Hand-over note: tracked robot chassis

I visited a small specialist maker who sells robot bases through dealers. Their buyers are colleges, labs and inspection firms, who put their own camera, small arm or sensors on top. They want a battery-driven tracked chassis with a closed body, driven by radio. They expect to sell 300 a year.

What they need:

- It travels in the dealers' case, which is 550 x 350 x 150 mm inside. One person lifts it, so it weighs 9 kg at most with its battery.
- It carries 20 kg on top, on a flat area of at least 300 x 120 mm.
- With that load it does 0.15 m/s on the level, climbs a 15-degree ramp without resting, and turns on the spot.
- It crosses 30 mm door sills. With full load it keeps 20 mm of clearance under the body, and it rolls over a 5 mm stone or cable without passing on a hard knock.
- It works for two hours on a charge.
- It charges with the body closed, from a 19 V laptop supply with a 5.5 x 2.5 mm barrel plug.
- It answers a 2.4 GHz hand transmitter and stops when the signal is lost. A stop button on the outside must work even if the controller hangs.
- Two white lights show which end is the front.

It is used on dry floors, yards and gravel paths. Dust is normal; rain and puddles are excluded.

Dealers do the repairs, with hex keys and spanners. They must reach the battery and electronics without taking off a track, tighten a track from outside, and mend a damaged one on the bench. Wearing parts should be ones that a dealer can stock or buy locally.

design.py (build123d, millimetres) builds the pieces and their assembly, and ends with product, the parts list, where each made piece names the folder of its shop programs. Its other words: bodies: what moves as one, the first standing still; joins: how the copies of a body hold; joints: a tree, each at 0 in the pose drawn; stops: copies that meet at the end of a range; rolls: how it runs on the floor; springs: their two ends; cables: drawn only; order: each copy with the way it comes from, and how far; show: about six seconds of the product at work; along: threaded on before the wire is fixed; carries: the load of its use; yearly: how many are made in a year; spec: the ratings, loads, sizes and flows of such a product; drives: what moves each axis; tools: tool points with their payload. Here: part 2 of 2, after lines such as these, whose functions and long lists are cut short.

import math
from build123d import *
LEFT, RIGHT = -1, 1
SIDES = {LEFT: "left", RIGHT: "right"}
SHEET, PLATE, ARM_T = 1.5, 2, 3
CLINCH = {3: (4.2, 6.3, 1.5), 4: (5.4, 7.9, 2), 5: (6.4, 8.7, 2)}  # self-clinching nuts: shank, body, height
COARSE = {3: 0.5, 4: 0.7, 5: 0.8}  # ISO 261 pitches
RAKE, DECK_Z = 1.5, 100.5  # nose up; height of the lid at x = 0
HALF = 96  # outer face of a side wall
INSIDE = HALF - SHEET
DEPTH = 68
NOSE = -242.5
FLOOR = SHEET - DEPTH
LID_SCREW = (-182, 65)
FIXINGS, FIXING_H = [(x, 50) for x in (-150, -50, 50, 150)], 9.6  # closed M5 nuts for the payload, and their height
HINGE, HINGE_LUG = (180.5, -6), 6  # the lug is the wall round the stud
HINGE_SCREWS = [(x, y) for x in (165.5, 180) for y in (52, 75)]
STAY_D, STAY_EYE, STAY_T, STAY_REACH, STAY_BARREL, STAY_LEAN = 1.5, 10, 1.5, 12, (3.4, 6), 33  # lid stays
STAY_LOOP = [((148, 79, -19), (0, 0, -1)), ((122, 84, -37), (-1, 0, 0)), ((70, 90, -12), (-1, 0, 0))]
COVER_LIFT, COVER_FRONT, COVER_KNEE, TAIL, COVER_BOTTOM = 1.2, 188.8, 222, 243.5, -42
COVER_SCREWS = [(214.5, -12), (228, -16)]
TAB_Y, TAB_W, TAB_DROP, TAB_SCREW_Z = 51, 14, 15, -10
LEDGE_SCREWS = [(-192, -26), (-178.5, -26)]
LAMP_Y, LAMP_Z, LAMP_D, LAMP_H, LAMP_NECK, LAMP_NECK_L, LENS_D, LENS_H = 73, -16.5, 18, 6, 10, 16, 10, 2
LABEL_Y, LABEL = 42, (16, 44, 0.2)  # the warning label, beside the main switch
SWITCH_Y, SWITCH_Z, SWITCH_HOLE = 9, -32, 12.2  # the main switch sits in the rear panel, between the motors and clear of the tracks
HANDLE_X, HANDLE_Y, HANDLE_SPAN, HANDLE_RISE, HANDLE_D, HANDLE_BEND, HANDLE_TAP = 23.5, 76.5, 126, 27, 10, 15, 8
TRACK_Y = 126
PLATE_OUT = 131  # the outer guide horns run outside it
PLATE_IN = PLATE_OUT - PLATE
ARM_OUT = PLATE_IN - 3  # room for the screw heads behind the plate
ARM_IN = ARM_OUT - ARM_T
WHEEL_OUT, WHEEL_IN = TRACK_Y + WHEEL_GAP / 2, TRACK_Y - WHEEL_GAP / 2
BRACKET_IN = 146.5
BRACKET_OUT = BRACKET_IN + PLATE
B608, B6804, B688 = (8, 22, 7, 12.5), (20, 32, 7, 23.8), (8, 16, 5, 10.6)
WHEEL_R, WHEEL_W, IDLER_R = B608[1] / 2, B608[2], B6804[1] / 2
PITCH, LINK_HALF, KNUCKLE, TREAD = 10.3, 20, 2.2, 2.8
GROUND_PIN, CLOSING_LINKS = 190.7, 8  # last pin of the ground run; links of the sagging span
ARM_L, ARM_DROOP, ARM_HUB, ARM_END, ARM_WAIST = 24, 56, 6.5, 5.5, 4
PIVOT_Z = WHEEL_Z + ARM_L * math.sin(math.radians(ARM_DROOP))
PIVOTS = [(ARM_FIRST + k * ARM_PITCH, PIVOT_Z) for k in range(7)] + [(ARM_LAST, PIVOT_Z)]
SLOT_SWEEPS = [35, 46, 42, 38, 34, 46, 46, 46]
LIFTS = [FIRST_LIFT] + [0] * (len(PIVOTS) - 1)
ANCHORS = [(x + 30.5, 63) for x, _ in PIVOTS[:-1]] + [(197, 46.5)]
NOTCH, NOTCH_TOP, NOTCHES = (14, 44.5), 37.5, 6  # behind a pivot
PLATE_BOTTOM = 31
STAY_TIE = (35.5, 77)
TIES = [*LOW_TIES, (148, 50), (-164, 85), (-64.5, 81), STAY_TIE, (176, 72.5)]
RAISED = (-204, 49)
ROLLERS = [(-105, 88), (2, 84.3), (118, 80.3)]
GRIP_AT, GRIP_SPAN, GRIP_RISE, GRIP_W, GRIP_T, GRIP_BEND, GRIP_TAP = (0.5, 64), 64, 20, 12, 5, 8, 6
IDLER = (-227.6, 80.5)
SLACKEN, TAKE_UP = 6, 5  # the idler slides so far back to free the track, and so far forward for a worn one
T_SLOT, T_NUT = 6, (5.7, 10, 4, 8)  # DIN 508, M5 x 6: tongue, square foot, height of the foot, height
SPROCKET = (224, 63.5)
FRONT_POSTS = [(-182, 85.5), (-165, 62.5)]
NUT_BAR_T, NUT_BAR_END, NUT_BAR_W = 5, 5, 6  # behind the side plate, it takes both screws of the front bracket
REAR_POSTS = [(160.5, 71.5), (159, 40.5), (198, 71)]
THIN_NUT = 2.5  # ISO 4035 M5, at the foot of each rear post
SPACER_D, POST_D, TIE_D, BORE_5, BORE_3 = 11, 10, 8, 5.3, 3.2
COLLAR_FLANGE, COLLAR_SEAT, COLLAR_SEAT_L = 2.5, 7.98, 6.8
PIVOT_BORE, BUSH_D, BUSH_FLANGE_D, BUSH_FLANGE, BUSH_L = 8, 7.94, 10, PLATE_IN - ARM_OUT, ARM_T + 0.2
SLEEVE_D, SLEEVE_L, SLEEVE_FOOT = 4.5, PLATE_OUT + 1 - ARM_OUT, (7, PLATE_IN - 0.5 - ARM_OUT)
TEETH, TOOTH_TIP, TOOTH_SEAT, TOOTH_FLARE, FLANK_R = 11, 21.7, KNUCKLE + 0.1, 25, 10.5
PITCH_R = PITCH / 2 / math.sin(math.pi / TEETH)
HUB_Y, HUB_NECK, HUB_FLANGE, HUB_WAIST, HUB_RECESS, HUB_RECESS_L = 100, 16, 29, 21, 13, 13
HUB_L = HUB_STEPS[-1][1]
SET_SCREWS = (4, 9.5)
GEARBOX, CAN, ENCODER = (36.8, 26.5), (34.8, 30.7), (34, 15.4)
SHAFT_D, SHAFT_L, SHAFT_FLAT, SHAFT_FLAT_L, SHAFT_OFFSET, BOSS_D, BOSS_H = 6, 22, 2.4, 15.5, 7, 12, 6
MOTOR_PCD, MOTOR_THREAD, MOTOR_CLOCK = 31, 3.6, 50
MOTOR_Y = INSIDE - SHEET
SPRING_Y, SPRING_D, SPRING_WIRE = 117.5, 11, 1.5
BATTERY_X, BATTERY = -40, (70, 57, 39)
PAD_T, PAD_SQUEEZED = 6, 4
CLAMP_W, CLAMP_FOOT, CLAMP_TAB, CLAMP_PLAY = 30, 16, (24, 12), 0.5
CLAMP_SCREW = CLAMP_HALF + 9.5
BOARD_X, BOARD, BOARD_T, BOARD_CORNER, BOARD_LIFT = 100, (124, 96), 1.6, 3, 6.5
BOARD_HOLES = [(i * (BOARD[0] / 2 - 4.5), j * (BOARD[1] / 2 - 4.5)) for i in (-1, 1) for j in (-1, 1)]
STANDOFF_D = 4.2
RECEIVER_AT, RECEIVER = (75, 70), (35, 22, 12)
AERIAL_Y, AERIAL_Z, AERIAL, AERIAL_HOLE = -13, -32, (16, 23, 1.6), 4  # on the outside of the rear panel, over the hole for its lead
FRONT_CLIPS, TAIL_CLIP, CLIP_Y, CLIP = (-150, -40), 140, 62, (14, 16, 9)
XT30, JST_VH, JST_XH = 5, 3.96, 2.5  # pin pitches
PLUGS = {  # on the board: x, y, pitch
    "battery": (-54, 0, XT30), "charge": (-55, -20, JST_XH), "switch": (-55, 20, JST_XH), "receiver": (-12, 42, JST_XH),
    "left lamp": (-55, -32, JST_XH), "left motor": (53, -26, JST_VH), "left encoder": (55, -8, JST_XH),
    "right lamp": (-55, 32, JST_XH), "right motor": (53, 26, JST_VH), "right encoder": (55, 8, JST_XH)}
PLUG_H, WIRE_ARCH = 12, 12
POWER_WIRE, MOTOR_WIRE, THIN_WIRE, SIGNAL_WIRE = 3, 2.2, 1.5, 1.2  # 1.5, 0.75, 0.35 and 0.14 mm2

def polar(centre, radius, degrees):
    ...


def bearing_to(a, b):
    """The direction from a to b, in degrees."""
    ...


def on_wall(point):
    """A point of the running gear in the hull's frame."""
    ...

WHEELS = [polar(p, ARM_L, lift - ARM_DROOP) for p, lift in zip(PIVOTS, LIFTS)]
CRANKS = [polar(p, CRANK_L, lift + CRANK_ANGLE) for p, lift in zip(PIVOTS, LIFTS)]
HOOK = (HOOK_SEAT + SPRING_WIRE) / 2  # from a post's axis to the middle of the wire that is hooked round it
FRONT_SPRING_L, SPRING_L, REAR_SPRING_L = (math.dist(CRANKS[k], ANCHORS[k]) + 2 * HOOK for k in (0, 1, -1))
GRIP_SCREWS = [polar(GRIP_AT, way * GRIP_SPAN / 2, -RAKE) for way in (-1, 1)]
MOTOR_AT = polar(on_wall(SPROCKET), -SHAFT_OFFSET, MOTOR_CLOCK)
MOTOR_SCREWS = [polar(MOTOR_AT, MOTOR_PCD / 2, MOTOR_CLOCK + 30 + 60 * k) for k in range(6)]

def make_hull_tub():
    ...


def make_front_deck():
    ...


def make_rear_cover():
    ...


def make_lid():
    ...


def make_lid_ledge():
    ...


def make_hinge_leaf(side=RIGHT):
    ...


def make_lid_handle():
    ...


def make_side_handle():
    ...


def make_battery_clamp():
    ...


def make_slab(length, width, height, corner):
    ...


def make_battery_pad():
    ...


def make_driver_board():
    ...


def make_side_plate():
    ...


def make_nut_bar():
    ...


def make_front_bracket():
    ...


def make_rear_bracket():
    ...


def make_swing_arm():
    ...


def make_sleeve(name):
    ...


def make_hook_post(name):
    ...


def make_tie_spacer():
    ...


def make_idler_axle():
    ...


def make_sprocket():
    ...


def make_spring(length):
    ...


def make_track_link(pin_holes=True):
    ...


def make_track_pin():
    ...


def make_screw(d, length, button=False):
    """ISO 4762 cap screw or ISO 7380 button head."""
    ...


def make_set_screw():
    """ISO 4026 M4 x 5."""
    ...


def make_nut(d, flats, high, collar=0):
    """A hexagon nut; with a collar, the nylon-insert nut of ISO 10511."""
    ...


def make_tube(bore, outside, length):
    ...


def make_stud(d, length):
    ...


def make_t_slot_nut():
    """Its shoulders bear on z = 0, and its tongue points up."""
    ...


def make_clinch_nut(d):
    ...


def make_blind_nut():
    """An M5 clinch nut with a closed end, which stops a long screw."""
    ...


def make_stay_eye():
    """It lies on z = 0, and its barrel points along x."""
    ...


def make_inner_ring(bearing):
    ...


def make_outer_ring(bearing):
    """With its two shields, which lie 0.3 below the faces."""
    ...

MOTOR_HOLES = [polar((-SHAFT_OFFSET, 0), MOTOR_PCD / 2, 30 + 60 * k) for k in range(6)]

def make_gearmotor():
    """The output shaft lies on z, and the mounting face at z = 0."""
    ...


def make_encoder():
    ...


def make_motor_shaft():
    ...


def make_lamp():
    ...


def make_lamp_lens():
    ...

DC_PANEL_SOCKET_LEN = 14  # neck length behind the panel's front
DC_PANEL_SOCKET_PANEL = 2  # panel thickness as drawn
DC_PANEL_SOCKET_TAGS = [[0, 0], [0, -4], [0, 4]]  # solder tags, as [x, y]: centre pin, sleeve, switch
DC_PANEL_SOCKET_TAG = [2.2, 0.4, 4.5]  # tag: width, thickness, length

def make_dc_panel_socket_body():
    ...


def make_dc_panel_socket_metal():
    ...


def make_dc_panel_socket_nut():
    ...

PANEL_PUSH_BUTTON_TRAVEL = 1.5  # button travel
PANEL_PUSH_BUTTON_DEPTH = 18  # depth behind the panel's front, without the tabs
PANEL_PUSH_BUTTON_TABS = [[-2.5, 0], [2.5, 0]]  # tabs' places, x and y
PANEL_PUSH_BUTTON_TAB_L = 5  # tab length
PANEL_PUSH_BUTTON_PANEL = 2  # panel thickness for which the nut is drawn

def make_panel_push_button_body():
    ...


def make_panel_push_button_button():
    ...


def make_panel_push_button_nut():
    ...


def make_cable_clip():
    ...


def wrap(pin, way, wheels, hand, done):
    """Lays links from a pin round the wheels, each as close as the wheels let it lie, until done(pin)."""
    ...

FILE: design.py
def track_pins():
    """All pins of one track, in order: the top run goes rearward."""
    small = WHEEL_R + KNUCKLE
    ground = [(GROUND_PIN - k * PITCH, TREAD) for k in range(math.ceil((GROUND_PIN - WHEELS[1][0]) / PITCH) + 1)]
    high = ROLLERS[-1][1]
    rear = wrap(ground[0], 0, [(WHEELS[-1], small), (SPROCKET, PITCH_R * math.cos(math.pi / TEETH)), *((r, small) for r in ROLLERS[1:])], 1,
                lambda p: p[1] > high and p[0] < ROLLERS[1][0])
    front = wrap(ground[-1], 180, [(WHEELS[0], small), (RAISED, small), (IDLER, IDLER_R + KNUCKLE), (ROLLERS[0], small), (ROLLERS[1], small)], -1,
                 lambda p: p[1] > high and math.dist(p, rear[-1]) < CLOSING_LINKS * PITCH)
    a, b, half = front[-1], rear[-1], CLOSING_LINKS // 2
    sag = math.degrees(math.acos(math.dist(a, b) / (CLOSING_LINKS * PITCH)))
    down = [polar(a, k * PITCH, bearing_to(a, b) - sag) for k in range(1, half + 1)]
    up = [polar(b, k * PITCH, bearing_to(b, a) + sag) for k in range(half - 1, 0, -1)]
    return ground + front + down + up + rear[::-1]


PINS = track_pins()
SPROCKET_TURN = bearing_to(SPROCKET, max(PINS))


def link_at(point, side):
    """The link of a track that lies nearest to a point."""
    number = min(range(1, len(PINS)), key=lambda k: math.dist(PINS[k - 1], point) + math.dist(PINS[k], point))
    return f"Track link-{number + len(PINS) * (side == RIGHT)}"


# ---------------------------------------------------------------- places, bodies and order of assembly

HULL = Location((0, 0, DECK_Z), (0, RAKE, 0))
PLACES, BODIES, JOINS, JOINTS, STOPS, SPRINGS, DRIVES = {}, {"hull": []}, [], [], [], [], []
ACROSS = [0, -1, 0]  # a positive turn about it drives the robot forward


def copy(piece, location, body="hull"):
    PLACES.setdefault(piece, []).append(location)
    name = f"{piece}-{len(PLACES[piece])}"
    BODIES.setdefault(body, []).append(name)
    return name


def across(at, y, side, way=1, turn=0):
    """A place y from the middle plane, with z pointing outward (way 1) or inward (-1)."""
    x, z = polar((0, 0), 1, turn)
    return Location(Plane((at[0], side * y, at[1]), (x, 0, z), (0, side * way, 0)))


def upright(outer, thick, side, at=(0, 0)):
    """The place of a flat piece whose outer face lies so far from the middle plane."""
    return Location((at[0], outer if side == RIGHT else thick - outer, at[1]), (90, 0, 0))


def in_hull(x, y, z):
    return list((HULL * Pos(x, y, z)).position)


def hull_way(x, y, z):
    return list((Rot(0, RAKE, 0) * Pos(x, y, z)).position)


def put(copies, way=None, travel=40):
    step = {"put": [copies] if isinstance(copies, str) else copies}
    return {**step, "from": way, "travel": travel} if way else step


def group(name, steps, way, travel):
    return [{"group": name, "steps": steps}, put(f"@{name}", way, travel)]


def wall_eye(side):
    """The lower eye of a lid stay, under the screw of a tie."""
    return HULL * across(on_wall(STAY_TIE), INSIDE, side, -1, STAY_LEAN)


def under_handle(side, way, drop=0):
    """The place of a handle's front (way -1) or rear screw, so far below the lid."""
    return HULL * Location((HANDLE_X + way * HANDLE_SPAN / 2, side * HANDLE_Y, -SHEET - drop), (180, 0, 0))


def hinge(name, on, at, side, **more):
    JOINTS.append({"name": name, "type": "hinge", "on": on, "moves": name, "at": [at[0], side * TRACK_Y, at[1]], "axis": ACROSS, **more})


def bearing(kind, at, y, side, fixed, turning):
    return [copy(f"{kind} inner ring", across(at, y, side), fixed), copy(f"{kind} outer ring", across(at, y, side), turning)]


def wheel_pairs(places, side, kind, face):
    """Two 608 bearings on one M5 screw at each (name, place, body), either side of the arm or plate with that outer face. Gives the steps, and each wheel's copies."""
    out, inward = [0, side, 0], [0, -side, 0]
    head, foot = WHEEL_OUT + WHEEL_W + COLLAR_FLANGE, WHEEL_IN - WHEEL_W - COLLAR_FLANGE
    rows = []
    for name, at, body in places:
        rows.append([[copy(f"Outer {kind} spacer", across(at, face, side), body)],
                     bearing("Wheel bearing", at, WHEEL_OUT, side, body, name),
                     [copy("Axle collar", across(at, head, side, -1), body)],
                     [copy("Cap screw M5x45", across(at, head, side), body)],
                     [copy(f"{kind.capitalize()} spacer", across(at, WHEEL_IN, side), body)],
                     bearing("Wheel bearing", at, WHEEL_IN - WHEEL_W, side, body, f"{name} inner"),
                     [copy("Axle collar", across(at, foot, side), body)],
                     [copy("Lock nut M5", across(at, foot, side, -1), body)]])
        hinge(name, body, at, side)
        hinge(f"{name} inner", body, at, side)
    return [put([c for row in rows for c in row[k]], out if k < 4 else inward, 65) for k in range(8)], rows


def arm_travel(k):
    """How far arm k lifts from where it stands, and what ends it: its slot, or the plate's lower edge."""
    edge = (NOTCH_TOP if k < NOTCHES else PLATE_BOTTOM) - SPACER_D / 2
    angle, what = min((SLOT_SWEEPS[k], "slot"), (ARM_DROOP - math.degrees(math.asin((PIVOT_Z - edge) / ARM_L)), "edge"))
    return math.floor(angle * 10) / 10 - LIFTS[k], what


def drive(side):
    """Gearmotor, and the sprocket, whose bearing is pressed in on the bench."""
    name, out = f"{SIDES[side]} sprocket", [0, side, 0]
    face = across(SPROCKET, MOTOR_Y, side, turn=MOTOR_CLOCK - RAKE)
    motor = [copy("Gearmotor", face), copy("Motor encoder", face), copy("Motor shaft", across(SPROCKET, MOTOR_Y, side, turn=SPROCKET_TURN), name)]
    screws = [copy("Button screw M3x6, thread lock", HULL * across(at, HALF, side)) for at in MOTOR_SCREWS]
    place = across(SPROCKET, HUB_Y, side, turn=SPROCKET_TURN)
    sprocket = copy("Sprocket", place, name)
    rings = bearing("Sprocket bearing", SPROCKET, HUB_Y + HUB_L - B688[2], side, "hull", name)
    JOINS.append([rings[1], sprocket, "press"])
    grubs = [place * Pos(-SHAFT_FLAT - 5, 0, z) * Rot(0, -90, 0) for z in SET_SCREWS]
    hinge(name, "hull", SPROCKET, side)
    DRIVES.append({"joint": name, "by": [motor[0], motor[2]], "rated": 1.0, "peak": 2.5, "speed": 600, "brake": False})
    return [{"put": motor, "path": [[0, -side * 24, 0], hull_way(-62, 0, 0), hull_way(0, 0, 70)]}, put(screws, out, 15),
            *group(name, [put(sprocket), put(rings, out, 15)], out, 30),
            put([copy("Set screw M4x5, thread lock", at, name) for at in grubs], list(Plane(grubs[0]).z_dir), 12)]


def ties(side):
    """Ten tapped spacers, screwed to the wall while the hull is empty."""
    inward = [0, -side, 0]
    return [put([copy("Tie spacer", across(at, HALF, side)) for at in TIES], [0, side, 0], 15), put(copy("Stay eye", wall_eye(side)), inward, 20),
            put([copy("Cap screw M5x10, thread lock", across(at, INSIDE - STAY_T * (at == STAY_TIE), side, -1)) for at in TIES], inward, 20)]


def suspension(side):
    """The side plate with its arms, wheels, springs and rollers: it holds together by itself, and is screwed to the ties from outside."""
    hand, out, inward = SIDES[side], [0, side, 0], [0, -side, 0]
    arms = [f"{hand} arm {k + 1}" for k in range(len(PIVOTS))]
    plate = copy("Side plate", upright(PLATE_OUT, PLATE, side))
    sleeves = [copy("Stop sleeve", across(at, ARM_OUT, side), arm) for at, arm in zip(CRANKS, arms)]
    steps = [put(plate), put([copy("Button screw M5x10, thread lock", across(at, PLATE_IN, side, -1)) for at in REAR_POSTS], inward),
             put([copy("Thin nut M5", across(at, PLATE_OUT, side)) for at in REAR_POSTS], out),
             put([copy("Bracket standoff", across(at, PLATE_OUT + THIN_NUT, side)) for at in REAR_POSTS], out),
             put([copy("Anchor post", across(at, PLATE_IN, side, -1)) for at in ANCHORS], inward),
             put([copy("Cap screw M3x12, thread lock", across(at, PLATE_OUT, side)) for at in ANCHORS], out),
             put(copy("Side handle", across(GRIP_AT, PLATE_OUT, side, turn=-RAKE)), out),
             put([copy("Button screw M3x6, thread lock", across(at, PLATE_IN, side, -1)) for at in GRIP_SCREWS], inward),
             put([copy("Cap screw M5x16", across(at, PLATE_OUT, side)) for at in PIVOTS], out),
             put([copy("Pivot bush", across(at, PLATE_IN, side, -1)) for at in PIVOTS] + sleeves, inward),
             put([copy("Swing arm", upright(ARM_OUT, ARM_T, side, at) * Rot(0, 0, lift), arm) for at, lift, arm in zip(PIVOTS, LIFTS, arms)], inward),
             put([copy("Washer M5", across(at, ARM_OUT - BUSH_L, side, -1)) for at in PIVOTS], inward),
             put([copy("Lock nut M5", across(at, ARM_OUT - BUSH_L - 1, side, -1)) for at in PIVOTS], inward),
             put([copy("Crank post", across(at, ARM_IN, side, -1), arm) for at, arm in zip(CRANKS, arms)], inward),
             put([copy("Cap screw M3x12, thread lock", across(at, ARM_OUT + SLEEVE_L, side), arm) for at, arm in zip(CRANKS, arms)], out)]
    springs = []
    for crank, anchor, arm in zip(CRANKS, ANCHORS, arms):
        way = bearing_to(crank, anchor)
        start, end = ([x, side * SPRING_Y, z] for x, z in (polar(crank, -HOOK, way), polar(anchor, HOOK, way)))
        springs.append(copy({arms[0]: "Front spring", arms[-1]: "Rear spring"}.get(arm, "Spring"), Location(start, (0, 90 - way, 0))))
        SPRINGS.append({"copy": springs[-1], "from": [arm, start], "to": ["hull", end]})
    wheel_steps, wheels = wheel_pairs([(f"{hand} road wheel {k + 1}", at, arms[k]) for k, at in enumerate(WHEELS)], side, "wheel", ARM_OUT)
    rollers = [(f"{hand} raised wheel", RAISED, "hull")] + [(f"{hand} return roller {k + 1}", at, "hull") for k, at in enumerate(ROLLERS)]
    steps += [put(springs, inward), *wheel_steps, *wheel_pairs(rollers, side, "roller", PLATE_OUT)[0]]
    for k, arm in enumerate(arms):
        angle, what = arm_travel(k)
        hinge(arm, "hull", PIVOTS[k], side, range=[0, angle])
        droop = [wheels[k][1][1], link_at(polar(WHEELS[k], WHEEL_R + KNUCKLE, -100), side)] if LIFTS[k] else [sleeves[k], plate]
        bump = [sleeves[k] if what == "slot" else wheels[k][0][0], plate]
        STOPS.extend([{"joint": arm, "at": 0, "between": droop}, {"joint": arm, "at": angle, "between": bump}])
    return [*group(f"{hand} suspension", steps, out, 70), put([copy("Cap screw M5x10, thread lock", across(at, PLATE_OUT, side)) for at in TIES], out, 25)]


def end_wheels(side):
    """Idler and tensioner, whose three screws all turn from outside; outboard brackets and the sprocket's stub axle."""
    hand, out, inward = SIDES[side], [0, side, 0], [0, -side, 0]
    slider, idler = f"{hand} tensioner", f"{hand} idler"
    steps = [put(copy("Idler axle", across(IDLER, HALF, side), slider), out, 60)]
    for name, seat, spacer in ((f"{idler} inner", WHEEL_IN - WHEEL_W, "Idler spacer"), (idler, WHEEL_OUT, "Idler end spacer")):
        hinge(name, slider, IDLER, side)
        rings = bearing("Idler bearing", IDLER, seat, side, slider, name)
        steps += [put(rings, out, 60), put(copy(spacer, across(IDLER, seat + WHEEL_W, side), slider), out, 60)]
    plate = f"Side plate-{len(PLACES['Side plate'])}"
    spacers = [copy("Tensioner spacer", across(at, PLATE_OUT, side), slider) for at in FRONT_POSTS]
    clamps = [copy("Cap screw M5x25, lock patch", across(at, BRACKET_OUT, side), slider) for at in FRONT_POSTS]
    # A new track is at its working tension at 0 and ends the travel there; the slots run on by TAKE_UP.
    JOINTS.append({"name": slider, "type": "slide", "on": "hull", "moves": slider, "at": [IDLER[0], side * TRACK_Y, IDLER[1]], "axis": [1, 0, 0],
                   "range": [0, SLACKEN], "holds_by": [spacers[0], plate]})
    STOPS.extend([{"joint": slider, "at": 0, "between": [rings[1], link_at(polar(IDLER, IDLER_R + KNUCKLE, 180), side)]},
                  {"joint": slider, "at": SLACKEN, "between": [clamps[0], plate]}])
    return [put(copy("Nut bar", upright(PLATE_IN, NUT_BAR_T, side), slider), [-1, 0, 0], 60),
            put(copy("T-slot nut", across(IDLER, INSIDE, side), slider), inward, 15), *steps,
            put(spacers, out, 30), put(copy("Front bracket", upright(BRACKET_OUT, PLATE, side), slider), out, 30),
            put(copy("Washer M5", across(IDLER, BRACKET_OUT, side), slider), out),
            put([copy("Cap screw M5x60, lock patch", across(IDLER, BRACKET_OUT + 1, side), slider), *clamps], out, 65),
            put(copy("Stub axle", across(SPROCKET, BRACKET_IN, side, -1)), out, 15),
            put(copy("Rear bracket", upright(BRACKET_OUT, PLATE, side)), out, 15),
            put([copy("Cap screw M5x8, thread lock", across(at, BRACKET_OUT, side)) for at in REAR_POSTS], out),
            put(copy("Washer M5", across(SPROCKET, BRACKET_OUT, side)), out),
            put(copy("Cap screw M5x10, thread lock", across(SPROCKET, BRACKET_OUT + 1, side)), out)]


def track(side):
    """A closed chain, whose pins are pressed in from outside."""
    # The chain is pinned on the bench and closed with the idler slid back; the order lays it link by link
    links, pins, steps = [], [], []
    for before, (x, z), (next_x, next_z) in zip(PINS[-1:] + PINS, PINS, PINS[1:] + PINS[:1]):
        links.append(copy("Track link", Location(Plane((x, side * TRACK_Y, z), (next_x - x, 0, next_z - z), (z - next_z, 0, next_x - x)))))
        pins.append(copy("Track pin", across((next_x, next_z), TRACK_Y - LINK_HALF, side)))
        way, last = bearing_to((x, z), (next_x, next_z)), bearing_to(before, (x, z))
        out_x, out_z = polar((0, 0), 1, 90 + (way if math.sin(math.radians(last - way)) > 0 else last))
        steps.append(put(links[-1], [out_x, 0, out_z], 15))
    for link, pin, following in zip(links, pins, links[1:] + links[:1]):
        JOINS.extend([[pin, link, "press"], [pin, following, "linked"]])
    return [*steps, put(pins, [0, side, 0], 45)]


def clinch(d, places, sheet, body="hull", kind="Clinch nut"):
    nuts = [copy(f"{kind} M{d}", at, body) for at in places]
    JOINS.extend([nut, sheet, "press"] for nut in nuts)
    return put(nuts, list(Plane(places[0]).z_dir), 10)


def hull_shell():
    up, down = hull_way(0, 0, 1), hull_way(0, 0, -1)
    tub = copy("Hull tub", HULL)
    nuts = clinch(4, [HULL * Location((NOSE + SHEET, side * TAB_Y, TAB_SCREW_Z), (0, 90, 0)) for side in SIDES], tub)
    studs = [copy("Hinge stud", HULL * across(HINGE, HALF, side, -1)) for side in SIDES]
    posts = [copy("Board standoff", HULL * Pos(BOARD_X + x, y, -DEPTH)) for x, y in BOARD_HOLES]
    posts += [copy("Clamp stud", HULL * Pos(BATTERY_X + way * CLAMP_SCREW, 0, -DEPTH)) for way in (-1, 1)]
    JOINS.extend([piece, tub, "press"] for piece in studs + posts)
    cover = copy("Rear cover", HULL)
    steps = [put(tub), nuts, put(posts, down, 20), *(put(stud, [0, side, 0], 20) for stud, side in zip(studs, SIDES)),
             *group("rear cover", [put(cover), *(clinch(3, [HULL * across(at, INSIDE - SHEET, side, -1) for at in COVER_SCREWS], cover) for side in SIDES)], up, 70)]
    return steps + [put([copy("Button screw M3x6, thread lock", HULL * across(at, HALF, side)) for at in COVER_SCREWS], [0, side, 0], 15) for side in SIDES]


def ports():
    """Charging socket, in the front panel."""
    socket = HULL * Location((NOSE, 0, LAMP_Z), (0, -90, 0))
    return [put([copy("Charging socket", socket), copy("Socket contacts", socket)], hull_way(-1, 0, 0), 30),
            put(copy("Socket nut", socket * Pos(0, 0, DC_PANEL_SOCKET_PANEL - SHEET)), hull_way(1, 0, 0), 30)]


def main_switch():
    """It goes in after the motors, which slide through its place; a box spanner reaches its nut between them."""
    switch, forward = HULL * Location(Plane((TAIL, SWITCH_Y, SWITCH_Z), (0, 1, 0), (1, 0, 0))), hull_way(-1, 0, 0)
    JOINTS.append({"name": "main switch", "type": "slide", "on": "hull", "moves": "main switch", "at": list(switch.position), "axis": forward, "range": [0, PANEL_PUSH_BUTTON_TRAVEL]})
    return [put([copy("Main switch", switch), copy("Switch button", switch, "main switch")], hull_way(1, 0, 0), 30),
            put(copy("Switch nut", switch * Pos(0, 0, PANEL_PUSH_BUTTON_PANEL - SHEET)), forward, 60)]


def electrics():
    up, forward, rearward = hull_way(0, 0, 1), hull_way(-1, 0, 0), hull_way(1, 0, 0)
    lamps = [HULL * Location((NOSE, side * LAMP_Y, LAMP_Z), (0, -90, 0)) for side in SIDES]
    behind = Pos(0, 0, -SHEET) * Rot(180, 0, 0)
    stuck = [copy("Battery pad", HULL * Pos(BATTERY_X, 0, FLOOR)), copy("Receiver", HULL * Pos(*RECEIVER_AT, FLOOR)),
             *(copy("Cable clip", HULL * Pos(x, side * CLIP_Y, FLOOR)) for x in FRONT_CLIPS for side in SIDES), copy("Cable clip", HULL * Pos(TAIL_CLIP, CLIP_Y, FLOOR))]
    aerial = copy("Aerial", HULL * Location((TAIL, AERIAL_Y, AERIAL_Z), (0, 90, 0)))
    label = copy("Warning label", HULL * Location((TAIL, LABEL_Y, SWITCH_Z), (0, 90, 0)))
    JOINS.extend([*([piece, "Hull tub-1", "glue"] for piece in stuck), [aerial, "Rear cover-1", "glue"], [label, "Rear cover-1", "glue"]])  # self-adhesive
    return [*(put([copy("Lamp", at), copy("Lamp lens", at)], forward, 30) for at in lamps),
            put([copy("Lamp nut", at * behind) for at in lamps], rearward, 20), put([aerial, label], rearward, 20), put(stuck, up, 80),
            put(copy("Driver board", HULL * Pos(BOARD_X, 0, FLOOR + BOARD_LIFT)), up, 80),
            put([copy("Button screw M3x6, thread lock", HULL * Pos(BOARD_X + x, y, FLOOR + BOARD_LIFT + BOARD_T)) for x, y in BOARD_HOLES], up, 80),
            put(copy("Battery", HULL * Pos(BATTERY_X, 0, FLOOR + PAD_SQUEEZED)), up, 80),
            put(copy("Battery clamp", HULL * Pos(BATTERY_X, 0, FLOOR)), up, 80),
            put([copy("Lock nut M4", HULL * Pos(BATTERY_X + way * CLAMP_SCREW, 0, FLOOR + SHEET)) for way in (-1, 1)], up, 80)]


LID_OPEN = 106
UNSCREWED = 8 * 360


def lid_ledge():
    ledge = copy("Lid ledge", HULL)
    steps = group("ledge", [put(ledge), clinch(5, [HULL * Location((LID_SCREW[0], side * LID_SCREW[1], -SHEET - PLATE), (180, 0, 0)) for side in SIDES], ledge),
                            *(clinch(4, [HULL * across(at, INSIDE - PLATE, side, -1) for at in LEDGE_SCREWS], ledge) for side in SIDES)], hull_way(0, 0, 1), 50)
    return steps + [put([copy("Button screw M4x6, thread lock", HULL * across(at, HALF, side)) for at in LEDGE_SCREWS], [0, side, 0], 15) for side in SIDES]


def front_deck():
    return [put(copy("Front deck", HULL), hull_way(0, 0, 1)),
            put([copy("Button screw M4x6, thread lock", HULL * Location((NOSE - SHEET, side * TAB_Y, TAB_SCREW_Z), (0, -90, 0))) for side in SIDES], hull_way(-1, 0, 0), 15)]


def lid():
    up, down = hull_way(0, 0, 1), hull_way(0, 0, -1)
    steps = []
    for side, hand in SIDES.items():
        inward, leaf = [0, -side, 0], copy(f"Hinge leaf {hand}", HULL, "lid")
        nuts = clinch(3, [HULL * Location((x, side * y, -SHEET - PLATE), (180, 0, 0)) for x, y in HINGE_SCREWS], leaf, "lid")
        steps += [put(copy("Stop sleeve", HULL * across(HINGE, INSIDE, side, -1)), inward, 15),  # the same sleeve is the hinge's bush
                  *group(f"{hand} leaf", [put(leaf), nuts], inward, 12),
                  {"put": [copy("Lock nut M3", HULL * across(HINGE, INSIDE - SLEEVE_L, side, -1))], "path": [[0, -side * 5.5, 0], hull_way(0, 0, -10), hull_way(-40, 0, 0), hull_way(0, 0, 40)]}]
    panel = copy("Lid", HULL, "lid")
    steps += group("lid", [put(panel), clinch(5, [HULL * Location((x, side * y, -SHEET), (180, 0, 0)) for x, y in FIXINGS for side in SIDES], panel, "lid", "Blind clinch nut"),
                           put([copy("Lid handle", HULL * Pos(HANDLE_X, side * HANDLE_Y, 0), "lid") for side in SIDES], up),
                           put([copy("Stay eye", under_handle(side, 1), "lid") for side in SIDES], down),
                           put([copy("Button screw M4x8, thread lock", under_handle(side, way, STAY_T * (way == 1)), "lid") for side in SIDES for way in (-1, 1)], down)], up, 40)
    screws = [copy("Button screw M3x6, thread lock", HULL * Pos(x, side * y, 0), "lid") for x, y in HINGE_SCREWS for side in SIDES]
    catches = [f"{hand} lid screw" for hand in SIDES.values()]
    JOINTS.append({"name": "lid", "type": "hinge", "on": "hull", "moves": "lid", "at": in_hull(HINGE[0], 0, HINGE[1]), "axis": [0, 1, 0],
                   "range": [0, LID_OPEN], "after": dict.fromkeys(catches, UNSCREWED), "holds_by": "hand"})
    STOPS.extend([{"joint": "lid", "at": 0, "between": [panel, "Lid ledge-1"]}, {"joint": "lid", "at": LID_OPEN, "between": [panel, "Rear cover-1"]}])
    for side, name in zip(SIDES, catches):
        screws.append(copy("Button screw M5x8, lock patch", HULL * Pos(LID_SCREW[0], side * LID_SCREW[1], 0), name))
        JOINTS.append({"name": name, "type": "screw", "on": "hull", "moves": name, "at": in_hull(LID_SCREW[0], side * LID_SCREW[1], 0), "axis": up,
                       "pitch": 0.8, "range": [0, UNSCREWED], "comes_out": True})
    return steps + [put(screws, up, 20)]


ORDER = hull_shell() + ports() + ties(LEFT) + ties(RIGHT) + lid_ledge() + drive(LEFT) + drive(RIGHT) + main_switch()
ORDER += suspension(LEFT) + end_wheels(LEFT) + suspension(RIGHT) + end_wheels(RIGHT)
ORDER += electrics() + front_deck() + track(LEFT) + track(RIGHT) + lid()

# Thread lock is a liquid, for screws that stay; a lock patch is of nylon, for those that are undone and set again. The others have lock nuts.
CAP_SCREWS = [(3, 12, ", thread lock"), (5, 8, ", thread lock"), (5, 10, ", thread lock"), (5, 16, ""), (5, 25, ", lock patch"), (5, 45, ""), (5, 60, ", lock patch")]
BUTTON_SCREWS = [(3, 6, ", thread lock"), (4, 6, ", thread lock"), (4, 8, ", thread lock"), (5, 8, ", lock patch"), (5, 10, ", thread lock")]


def copies(piece, shape):
    return [at * shape for at in PLACES[piece]]


if __name__ == "__main__":
    assembly = Compound(children=[
        *copies("Hull tub", make_hull_tub()),  # Hull tub
        *copies("Front deck", make_front_deck()),  # Front deck
        *copies("Rear cover", make_rear_cover()),  # Rear cover
        *copies("Lid", make_lid()),  # Lid
        *copies("Lid ledge", make_lid_ledge()),  # Lid ledge
        *copies("Hinge leaf left", make_hinge_leaf(LEFT)),  # Hinge leaf left
        *copies("Hinge leaf right", make_hinge_leaf(RIGHT)),  # Hinge leaf right
        *copies("Lid handle", make_lid_handle()),  # Lid handle
        *copies("Side handle", make_side_handle()),  # Side handle
        *copies("Side plate", make_side_plate()),  # Side plate
        *copies("Front bracket", make_front_bracket()),  # Front bracket
        *copies("Rear bracket", make_rear_bracket()),  # Rear bracket
        *copies("Nut bar", make_nut_bar()),  # Nut bar
        *copies("Swing arm", make_swing_arm()),  # Swing arm
        *copies("Axle collar", make_sleeve("Axle collar")),  # Axle collar
        *copies("Pivot bush", make_sleeve("Pivot bush")),  # Pivot bush
        *copies("Outer wheel spacer", make_sleeve("Outer wheel spacer")),  # Outer wheel spacer
        *copies("Wheel spacer", make_sleeve("Wheel spacer")),  # Wheel spacer
        *copies("Outer roller spacer", make_sleeve("Outer roller spacer")),  # Outer roller spacer
        *copies("Roller spacer", make_sleeve("Roller spacer")),  # Roller spacer
        *copies("Tie spacer", make_tie_spacer()),  # Tie spacer
        *copies("Stub axle", make_sleeve("Stub axle")),  # Stub axle
        *copies("Crank post", make_hook_post("Crank post")),  # Crank post
        *copies("Anchor post", make_hook_post("Anchor post")),  # Anchor post
        *copies("Stop sleeve", make_sleeve("Stop sleeve")),  # Stop sleeve
        *copies("Tensioner spacer", make_sleeve("Tensioner spacer")),  # Tensioner spacer
        *copies("Bracket standoff", make_sleeve("Bracket standoff")),  # Bracket standoff
        *copies("Front spring", make_spring(FRONT_SPRING_L)),  # Front spring
        *copies("Spring", make_spring(SPRING_L)),  # Spring
        *copies("Rear spring", make_spring(REAR_SPRING_L)),  # Rear spring
        *copies("Idler axle", make_idler_axle()),  # Idler axle
        *copies("Idler spacer", make_sleeve("Idler spacer")),  # Idler spacer
        *copies("Idler end spacer", make_sleeve("Idler end spacer")),  # Idler end spacer
        *copies("Sprocket", make_sprocket()),  # Sprocket
        *copies("Track link", make_track_link()),  # Track link
        *copies("Battery clamp", make_battery_clamp()),  # Battery clamp
        *copies("Battery pad", make_battery_pad()),  # Battery pad
        *copies("Driver board", make_driver_board()),  # Driver board
        *copies("Track pin", make_track_pin()),  # Track pin
        *copies("Wheel bearing inner ring", make_inner_ring(B608)),  # Wheel bearing inner ring
        *copies("Wheel bearing outer ring", make_outer_ring(B608)),  # Wheel bearing outer ring
        *copies("Idler bearing inner ring", make_inner_ring(B6804)),  # Idler bearing inner ring
        *copies("Idler bearing outer ring", make_outer_ring(B6804)),  # Idler bearing outer ring
        *copies("Sprocket bearing inner ring", make_inner_ring(B688)),  # Sprocket bearing inner ring
        *copies("Sprocket bearing outer ring", make_outer_ring(B688)),  # Sprocket bearing outer ring
        *copies("Warning label", make_slab(*LABEL, 1)),  # Warning label
        *copies("Gearmotor", make_gearmotor()),  # Gearmotor
        *copies("Motor encoder", make_encoder()),  # Motor encoder
        *copies("Motor shaft", make_motor_shaft()),  # Motor shaft
        *copies("Battery", make_slab(*BATTERY, 8)),  # Battery
        *copies("Receiver", make_slab(*RECEIVER, 2)),  # Receiver
        *copies("Lamp", make_lamp()),  # Lamp
        *copies("Lamp lens", make_lamp_lens()),  # Lamp lens
        *copies("Lamp nut", make_nut(LAMP_NECK, 14, 3)),  # Lamp nut
        *copies("Charging socket", make_dc_panel_socket_body()),  # Charging socket
        *copies("Socket contacts", make_dc_panel_socket_metal()),  # Socket contacts
        *copies("Socket nut", make_dc_panel_socket_nut()),  # Socket nut
        *copies("Main switch", make_panel_push_button_body()),  # Main switch
        *copies("Switch button", make_panel_push_button_button()),  # Switch button
        *copies("Switch nut", make_panel_push_button_nut()),  # Switch nut
        *copies("Blind clinch nut M5", make_blind_nut()),  # Blind clinch nut M5
        *copies("Stay eye", make_stay_eye()),  # Stay eye
        *copies("Aerial", make_slab(*AERIAL, 1)),  # Aerial
        *copies("Cable clip", make_cable_clip()),  # Cable clip

        *copies("Cap screw M3x12, thread lock", make_screw(3, 12)),  # Cap screw M3x12, thread lock
        *copies("Cap screw M5x8, thread lock", make_screw(5, 8)),  # Cap screw M5x8, thread lock
        *copies("Cap screw M5x10, thread lock", make_screw(5, 10)),  # Cap screw M5x10, thread lock
        *copies("Cap screw M5x16", make_screw(5, 16)),  # Cap screw M5x16
        *copies("Cap screw M5x25, lock patch", make_screw(5, 25)),  # Cap screw M5x25, lock patch
        *copies("Cap screw M5x45", make_screw(5, 45)),  # Cap screw M5x45
        *copies("Cap screw M5x60, lock patch", make_screw(5, 60)),  # Cap screw M5x60, lock patch
        *copies("Button screw M3x6, thread lock", make_screw(3, 6, True)),  # Button screw M3x6, thread lock
        *copies("Button screw M4x6, thread lock", make_screw(4, 6, True)),  # Button screw M4x6, thread lock
        *copies("Button screw M4x8, thread lock", make_screw(4, 8, True)),  # Button screw M4x8, thread lock
        *copies("Button screw M5x8, lock patch", make_screw(5, 8, True)),  # Button screw M5x8, lock patch
        *copies("Button screw M5x10, thread lock", make_screw(5, 10, True)),  # Button screw M5x10, thread lock
        *copies("Set screw M4x5, thread lock", make_set_screw()),  # Set screw M4x5, thread lock
        *copies("Lock nut M3", make_nut(3, 5.5, 2.4, 1.6)),  # Lock nut M3
        *copies("Lock nut M4", make_nut(4, 7, 3.2, 1.8)),  # Lock nut M4
        *copies("Lock nut M5", make_nut(5, 8, 4.7, 1.5)),  # Lock nut M5
        *copies("Thin nut M5", make_nut(5, 8, THIN_NUT)),  # Thin nut M5
        *copies("T-slot nut", make_t_slot_nut()),  # T-slot nut
        *copies("Washer M5", make_tube(5.3, 10, 1)),  # Washer M5
        *copies("Clinch nut M3", make_clinch_nut(3)),  # Clinch nut M3
        *copies("Clinch nut M4", make_clinch_nut(4)),  # Clinch nut M4
        *copies("Clinch nut M5", make_clinch_nut(5)),  # Clinch nut M5
        *copies("Hinge stud", make_stud(3, 12)),  # Hinge stud
        *copies("Clamp stud", make_stud(4, 10)),  # Clamp stud
        *copies("Board standoff", make_tube(3, STANDOFF_D, SHEET + BOARD_LIFT)),  # Board standoff
    ])


def made(material, finish, *pieces):
    return {piece: {"folder": piece.lower().replace(" ", "_"), "material": material, "finish": finish} for piece in pieces}


def thread(d, pitch, start, end, male=False):
    return {"male": male, "d": d, "pitch": pitch, "from": list(start), "to": list(end)}


def lead(d, colour, *points):
    """A cable inside the hull, through (x, y, z, direction) points."""
    return {"d": d, "finish": f"{colour} plastic", "through": [["hull", in_hull(*p[:3]), hull_way(*p[3])] for p in points]}


def into_plug(name, pole, heading):
    """The end of a wire, which arches over and drops into its plug, so many half pitches from the middle."""
    x, y, pitch = PLUGS[name]
    x, y = BOARD_X + x + abs(heading[1]) * pole * pitch / 2, y + abs(heading[0]) * pole * pitch / 2
    top, down = FLOOR + BOARD_LIFT + BOARD_T, (0, 0, -1)
    return [(x - heading[0] * WIRE_ARCH, y - heading[1] * WIRE_ARCH, top + PLUG_H + WIRE_ARCH, heading), (x, y, top + PLUG_H, down), (x, y, top, down)]


def harness():
    aft, fore, wires = (1, 0, 0), (-1, 0, 0), []
    motor_x, motor_z = MOTOR_AT[0] - ENCODER[0] / 2, MOTOR_AT[1]
    cap = MOTOR_Y - GEARBOX[1] - CAN[1]

    def clipped(places, y, heading=aft):
        return [(x + way * heading[0] * CLIP[0] / 2, y, FLOOR + CLIP[2] / 2, heading) for x in places for way in (-1, 1)]

    for pole, colour in ((1, "red"), (-1, "black")):
        wires.append(lead(POWER_WIRE, colour, (BATTERY_X + BATTERY[0] / 2, CLAMP_W / 2 + 3.5 + pole * POWER_WIRE / 2, FLOOR + 30, aft), *into_plug("battery", pole, aft)))
        for side, hand in SIDES.items():
            wires.append(lead(THIN_WIRE, colour, (NOSE + LAMP_NECK_L, side * LAMP_Y + pole, LAMP_Z, aft), (NOSE + 34, side * LAMP_Y + pole, -32, (1, 0, -1.5)),
                              *clipped(FRONT_CLIPS, side * (CLIP_Y + 2) + pole), *into_plug(f"{hand} lamp", pole, aft)))
            wires.append(lead(MOTOR_WIRE, colour, (motor_x, side * (cap - 3) + pole * 1.5, motor_z, fore), *into_plug(f"{hand} motor", pole, fore)))
        tag, y = (NOSE + DC_PANEL_SOCKET_LEN + DC_PANEL_SOCKET_TAG[2], DC_PANEL_SOCKET_TAGS[pole < 0][1], LAMP_Z), LEFT * (CLIP_Y - 2) + pole
        wires.append(lead(THIN_WIRE, colour, (*tag, aft), (-190, 2 * pole - 30, -40, (0.6, -1, -0.4)), *clipped(FRONT_CLIPS, y), *into_plug("charge", pole, aft)))
        tab, y = (TAIL - PANEL_PUSH_BUTTON_DEPTH - PANEL_PUSH_BUTTON_TAB_L, SWITCH_Y + PANEL_PUSH_BUTTON_TABS[pole > 0][0], SWITCH_Z), CLIP_Y + 2.5 + pole
        wires.append(lead(THIN_WIRE, colour, (*tab, fore), (190, 30 + 2 * pole, FLOOR + 14, (-0.6, 1, -0.4)), *clipped([TAIL_CLIP], y, fore),
                          (108, 45 + 1.5 * pole, FLOOR + 26, (-1, -1, 0.5)), *into_plug("switch", pole, fore)))
    (x, y), (length, _, height) = RECEIVER_AT, RECEIVER
    for pole, colour in ((-3, "black"), (-1, "red"), (1, "yellow"), (3, "white")):
        for side, hand in SIDES.items():
            wires.append(lead(SIGNAL_WIRE, colour, (motor_x, side * (cap - 10) + pole * 0.7, motor_z, fore), *into_plug(f"{hand} encoder", pole, fore)))
        pin = BOARD_X + PLUGS["receiver"][0] + pole * JST_XH / 2
        wires.append(lead(SIGNAL_WIRE, colour, (pin, y, FLOOR + height, (0, 0, 1)), *into_plug("receiver", pole, (0, -1, 0))))
    wires.append(lead(SIGNAL_WIRE, "grey", (x + length / 2, y, FLOOR + height / 2, aft), *clipped([TAIL_CLIP], CLIP_Y - 2), (184, 30, FLOOR + 6, (0.3, -1, 0.1)),
                      (215, AERIAL_Y, AERIAL_Z - 4, (1, 0, 0.4)), (TAIL - 8, AERIAL_Y, AERIAL_Z, aft), (TAIL, AERIAL_Y, AERIAL_Z, aft)))
    return wires


def stay(side):
    """A coated wire rope, 176 long between its eyes, which hangs in a loop while the lid is shut."""
    def end(body, eye, way):
        return [body, list((eye * Pos(STAY_REACH, 0, STAY_BARREL[0] / 2)).position), list(Plane(eye).x_dir * way)]

    loop = [["hull", in_hull(x, side * y, z), hull_way(*way)] for (x, y, z), way in STAY_LOOP]
    return {"d": STAY_D, "finish": "stainless steel", "through": [end("lid", under_handle(side, 1), 1), *loop, end("hull", wall_eye(side), -1)]}


ROLLING = [[name, BODIES[name][0]] for name in (f"{hand} road wheel {k}" for hand in SIDES.values() for k in (2, len(PIVOTS)))]


def driven(links, lifted=()):
    """The robot so many links forward, with all its wheels turned, and some arms of each side on a bump."""
    distance = round(links * PITCH, 1)
    move = {"roll": distance, **{drive["joint"]: round(360 * links / TEETH, 1) for drive in DRIVES}}
    for name in (joint["name"] for joint in JOINTS if joint["name"] not in dict(ROLLING)):
        if "wheel" in name or "roller" in name or "idler" in name:
            move[name] = round(math.degrees(distance / (IDLER_R if "idler" in name else WHEEL_R)))
    return {**move, **{f"{hand} arm {k + 1}": (25 - LIFTS[k]) * (k in lifted) for hand in SIDES.values() for k in range(len(PIVOTS))}}


OVER_A_BUMP = [(10, (0, 1, 2)), (20, (3, 4, 5)), (30, (6, 7))]

WHITE, STEEL = "#e4e7ee paint", "mild steel S235"
GEARMOTOR = "DC gear motor 37D x 73L, 12 V, 102:1, 100 rpm, 1 N m continuous, 2.5 N m peak, with 64 CPR Hall encoder and suppression capacitors"
LAMP = "LED eagle-eye lamp 18 mm, M10, white, 12 V 1.5 W"
SOCKET = "DC barrel socket, panel 5.5 x 2.5, M12, 24 V 5 A"
SWITCH = "panel push button 12 mm, latching, flush, 2 A"

product = {
    "name": "Tracked robot chassis",
    "yearly": 300,
    "pieces": {
        **made(STEEL, WHITE, "Hull tub", "Front deck", "Rear cover", "Lid", "Lid ledge", "Side plate", "Front bracket", "Rear bracket"),
        **made(STEEL, "zinc steel", "Hinge leaf left", "Hinge leaf right", "Battery clamp", "Nut bar"),
        **made("aluminium 6063-T6", "aluminium", "Lid handle", "Side handle"),
        **made("stainless steel 304", "stainless steel", "Swing arm", "Track pin"),
        **made("stainless steel 303", "stainless steel", "Axle collar", "Stub axle", "Crank post", "Anchor post"),
        **made("brass C360", "brass", "Pivot bush", "Stop sleeve"),
        **made("aluminium 6061-T6", "aluminium", "Outer wheel spacer", "Wheel spacer", "Outer roller spacer", "Roller spacer", "Tie spacer", "Tensioner spacer",
               "Bracket standoff", "Idler axle", "Idler spacer", "Idler end spacer", "Sprocket"),
        **made("spring steel", "zinc steel", "Front spring", "Spring", "Rear spring"),
        **made("acetal (POM)", "#1c1c20 plastic", "Track link"),
        **made("foam", "black foam", "Battery pad"),
        **made("FR4", "green", "Driver board"),
        **{f"{kind} bearing {ring} ring": {"bought": f"BEARING {size}"} for kind, size in (("Wheel", 608), ("Idler", 6804), ("Sprocket", 688)) for ring in ("inner", "outer")},
        "Warning label": {"bought": "self-adhesive polyester label 44 x 16, printed: keep clear of the downhill side", "finish": "#f2c230 plastic", "grams": 0.2},
        "Gearmotor": {"bought": GEARMOTOR, "material": "steel", "finish": "zinc steel", "grams": 188,
                      "threads": [thread(3, 0.5, (*at, 0), (*at, -MOTOR_THREAD)) for at in MOTOR_HOLES]},
        "Motor encoder": {"bought": GEARMOTOR, "material": "ABS", "finish": "black plastic", "grams": 12},
        "Motor shaft": {"bought": GEARMOTOR, "material": "steel", "finish": "steel", "grams": 6},
        "Battery": {"bought": "lithium-ion battery pack 3S2P 18650, 11.1 V 5.2 Ah, with 15 A protection board, thermistor and XT30 lead", "finish": "#2456a8 plastic", "grams": 300},
        "Receiver": {"bought": "RC receiver 2.4 GHz, 4 channels, 5 V, with failsafe and a coaxial socket for an outside antenna", "material": "ABS", "finish": "black plastic", "grams": 8},
        "Aerial": {"bought": "patch antenna 2.4 GHz for mounting on metal, 23 x 16 x 1.6, self-adhesive, on a coaxial lead", "material": "FR4", "finish": "black plastic", "grams": 2},
        "Lamp": {"bought": LAMP, "material": "aluminium", "finish": "black paint", "grams": 7, "threads": [thread(LAMP_NECK, 1, (0, 0, 0), (0, 0, -LAMP_NECK_L), True)]},
        "Lamp lens": {"bought": LAMP, "material": "PC", "finish": "#f4f2dc plastic", "grams": 0.3},
        "Lamp nut": {"bought": LAMP, "material": "steel", "finish": "zinc steel", "grams": 2, "threads": [thread(LAMP_NECK, 1, (0, 0, 0), (0, 0, 3))]},
        "Charging socket": {"bought": SOCKET, "material": "pa6, glass-filled", "finish": "black plastic", "grams": 2, "threads": [thread(12, 1, (0, 0, -14), (0, 0, 0), True)]},
        "Socket contacts": {"bought": SOCKET, "material": "brass, nickel-plated", "finish": "nickel", "grams": 0.55},
        "Socket nut": {"bought": SOCKET, "material": "brass, nickel-plated", "finish": "nickel", "grams": 2, "threads": [thread(12, 1, (0, 0, -6.3), (0, 0, -2))]},
        "Main switch": {"bought": SWITCH, "material": "stainless steel 304", "finish": "stainless steel", "grams": 5, "threads": [thread(12, 0.75, (0, 0, 0), (0, 0, -12), True)]},
        "Switch button": {"bought": SWITCH, "material": "stainless steel 304", "finish": "stainless steel", "grams": 0.8},
        "Switch nut": {"bought": SWITCH, "material": "nickel brass", "finish": "nickel", "grams": 1.1, "threads": [thread(12, 0.75, (0, 0, -2), (0, 0, -5))]},
        "Blind clinch nut M5": {"bought": "blind self-clinching nut M5, closed end, 9.6 high", "material": "steel", "finish": "zinc steel", "grams": 3.3,
                                "threads": [thread(5, COARSE[5], (0, 0, -0.9), (0, 0, FIXING_H - 1.5))]},
        "T-slot nut": {"bought": "T-slot nut DIN 508, M5 x 6", "material": "stainless steel 304", "finish": "stainless steel", "grams": 4,
                       "threads": [thread(5, COARSE[5], (0, 0, -T_NUT[2]), (0, 0, T_NUT[3] - T_NUT[2]))]},
        "Stay eye": {"bought": "crimp eye for 1.5 mm wire rope, hole 5.3", "material": "stainless steel 304", "finish": "stainless steel", "grams": 1.3},
        "Cable clip": {"bought": "self-adhesive cable clip 14 x 16", "material": "PA6", "finish": "black plastic", "grams": 0.6},
        **{f"Cap screw M{d}x{n}{lock}": {"bought": f"ISO4762 M{d}x{n}", "finish": "stainless steel"} for d, n, lock in CAP_SCREWS},
        **{f"Button screw M{d}x{n}{lock}": {"bought": f"ISO7380 M{d}x{n}", "finish": "stainless steel"} for d, n, lock in BUTTON_SCREWS},
        **{f"Lock nut M{d}": {"bought": f"ISO10511 M{d}"} for d in (3, 4, 5)},
        **{f"Clinch nut M{d}": {"bought": f"CLINCH M{d}"} for d in CLINCH},
        "Set screw M4x5, thread lock": {"bought": "ISO4026 M4x5"},
        "Thin nut M5": {"bought": "ISO4035 M5", "finish": "stainless steel"},
        "Washer M5": {"bought": "ISO7089 M5", "finish": "stainless steel"},
        "Hinge stud": {"bought": "STUD M3x12", "finish": WHITE},
        "Clamp stud": {"bought": "STUD M4x10"},
        "Board standoff": {"bought": "STANDOFF M3x8"},
    },
    "bodies": BODIES,
    "joins": JOINS,
    "joints": JOINTS,
    "stops": STOPS,
    "springs": SPRINGS,
    "drives": DRIVES,
    "rolls": {"along": [-1, 0, 0], "wheels": ROLLING},
    # Supply rails
    #   Pack, 11.1 V (12.6 V full), 9 A at most: XT30 plug J1, 1.5 mm2, then the 10 A blade fuse F1.
    #   Charging, 19 V 1 A from a laptop supply: socket on J2, 0.35 mm2, blocking diode, charger U5 (12.55 V, 1 A), polyfuse F4. The socket's pin is dead
    #     when nothing is plugged in, and a plugged supply holds both bridges off.
    #   Switched, 11.1 V, 40 mA, behind polyfuse F2: main switch on J3, 0.35 mm2. It charges the motor rail through 10 ohms, closes K1 after that, and frees the bridges.
    #   Motor rail, 11.1 V, 9 A: 16 A relay K1. The switch is the stop: it shuts both bridges off through U4, even if K1 sticks, and K1 cuts drives and logic.
    #   Logic, 5 V, 0.1 A: regulator U1, for the controller A1, the current limits, the encoders and the receiver.
    # Loads and inputs
    #   Left and right motor: MOSFET bridges with gate drivers U2 and U3, JST VH plugs J4 and J5, 0.75 mm2. At rest they short the motors.
    #     A shunt in each and comparator U4 hold the current to 4.2 A, the gearbox's 2.5 N m, and its mean over 10 s to 1.85 A, the rated 1 N m, with no help
    #     from the controller, which reads both currents. A loaded turn on the spot takes 1.4 N m and 7 s.
    #   Left and right encoder, 5 V, 10 mA each: controller inputs, JST XH plugs J6 and J7, 4 x 0.14 mm2.
    #   Receiver, 5 V, 40 mA: controller inputs, JST XH plug J8, 4 x 0.14 mm2; a coaxial lead runs to the aerial.
    #   Two lamps, 0.13 A each, behind polyfuse F3: transistor Q4, JST XH plugs J9 and J10, 0.35 mm2.
    # The controller's program is not part of this design. It has to stop both tracks without a signal.
    "cables": harness() + [stay(side) for side in SIDES],
    "order": ORDER,
    "tools": [{"on": "Lid-1", "at": in_hull(0, 0, 0), "payload_kg": 20}],
    "carries": [{"on": ["Lid-1"], "newtons": 200}],
    "show": [{"light": True, "seconds": 0.2},
             *({"move": driven(*stage), "seconds": 0.9, "steady": True} for stage in OVER_A_BUMP + OVER_A_BUMP[-2::-1] + [(0, ())]),
             {"move": {f"{hand} lid screw": UNSCREWED for hand in SIDES.values()}, "seconds": 0.6},
             {"move": {"lid": 100}, "seconds": 1}],
    "spec": {"size": [500, None, None], "grams": 7400, "volts": 11.1, "watts": 20, "run_hours": 2, "use": "vehicle"},
}
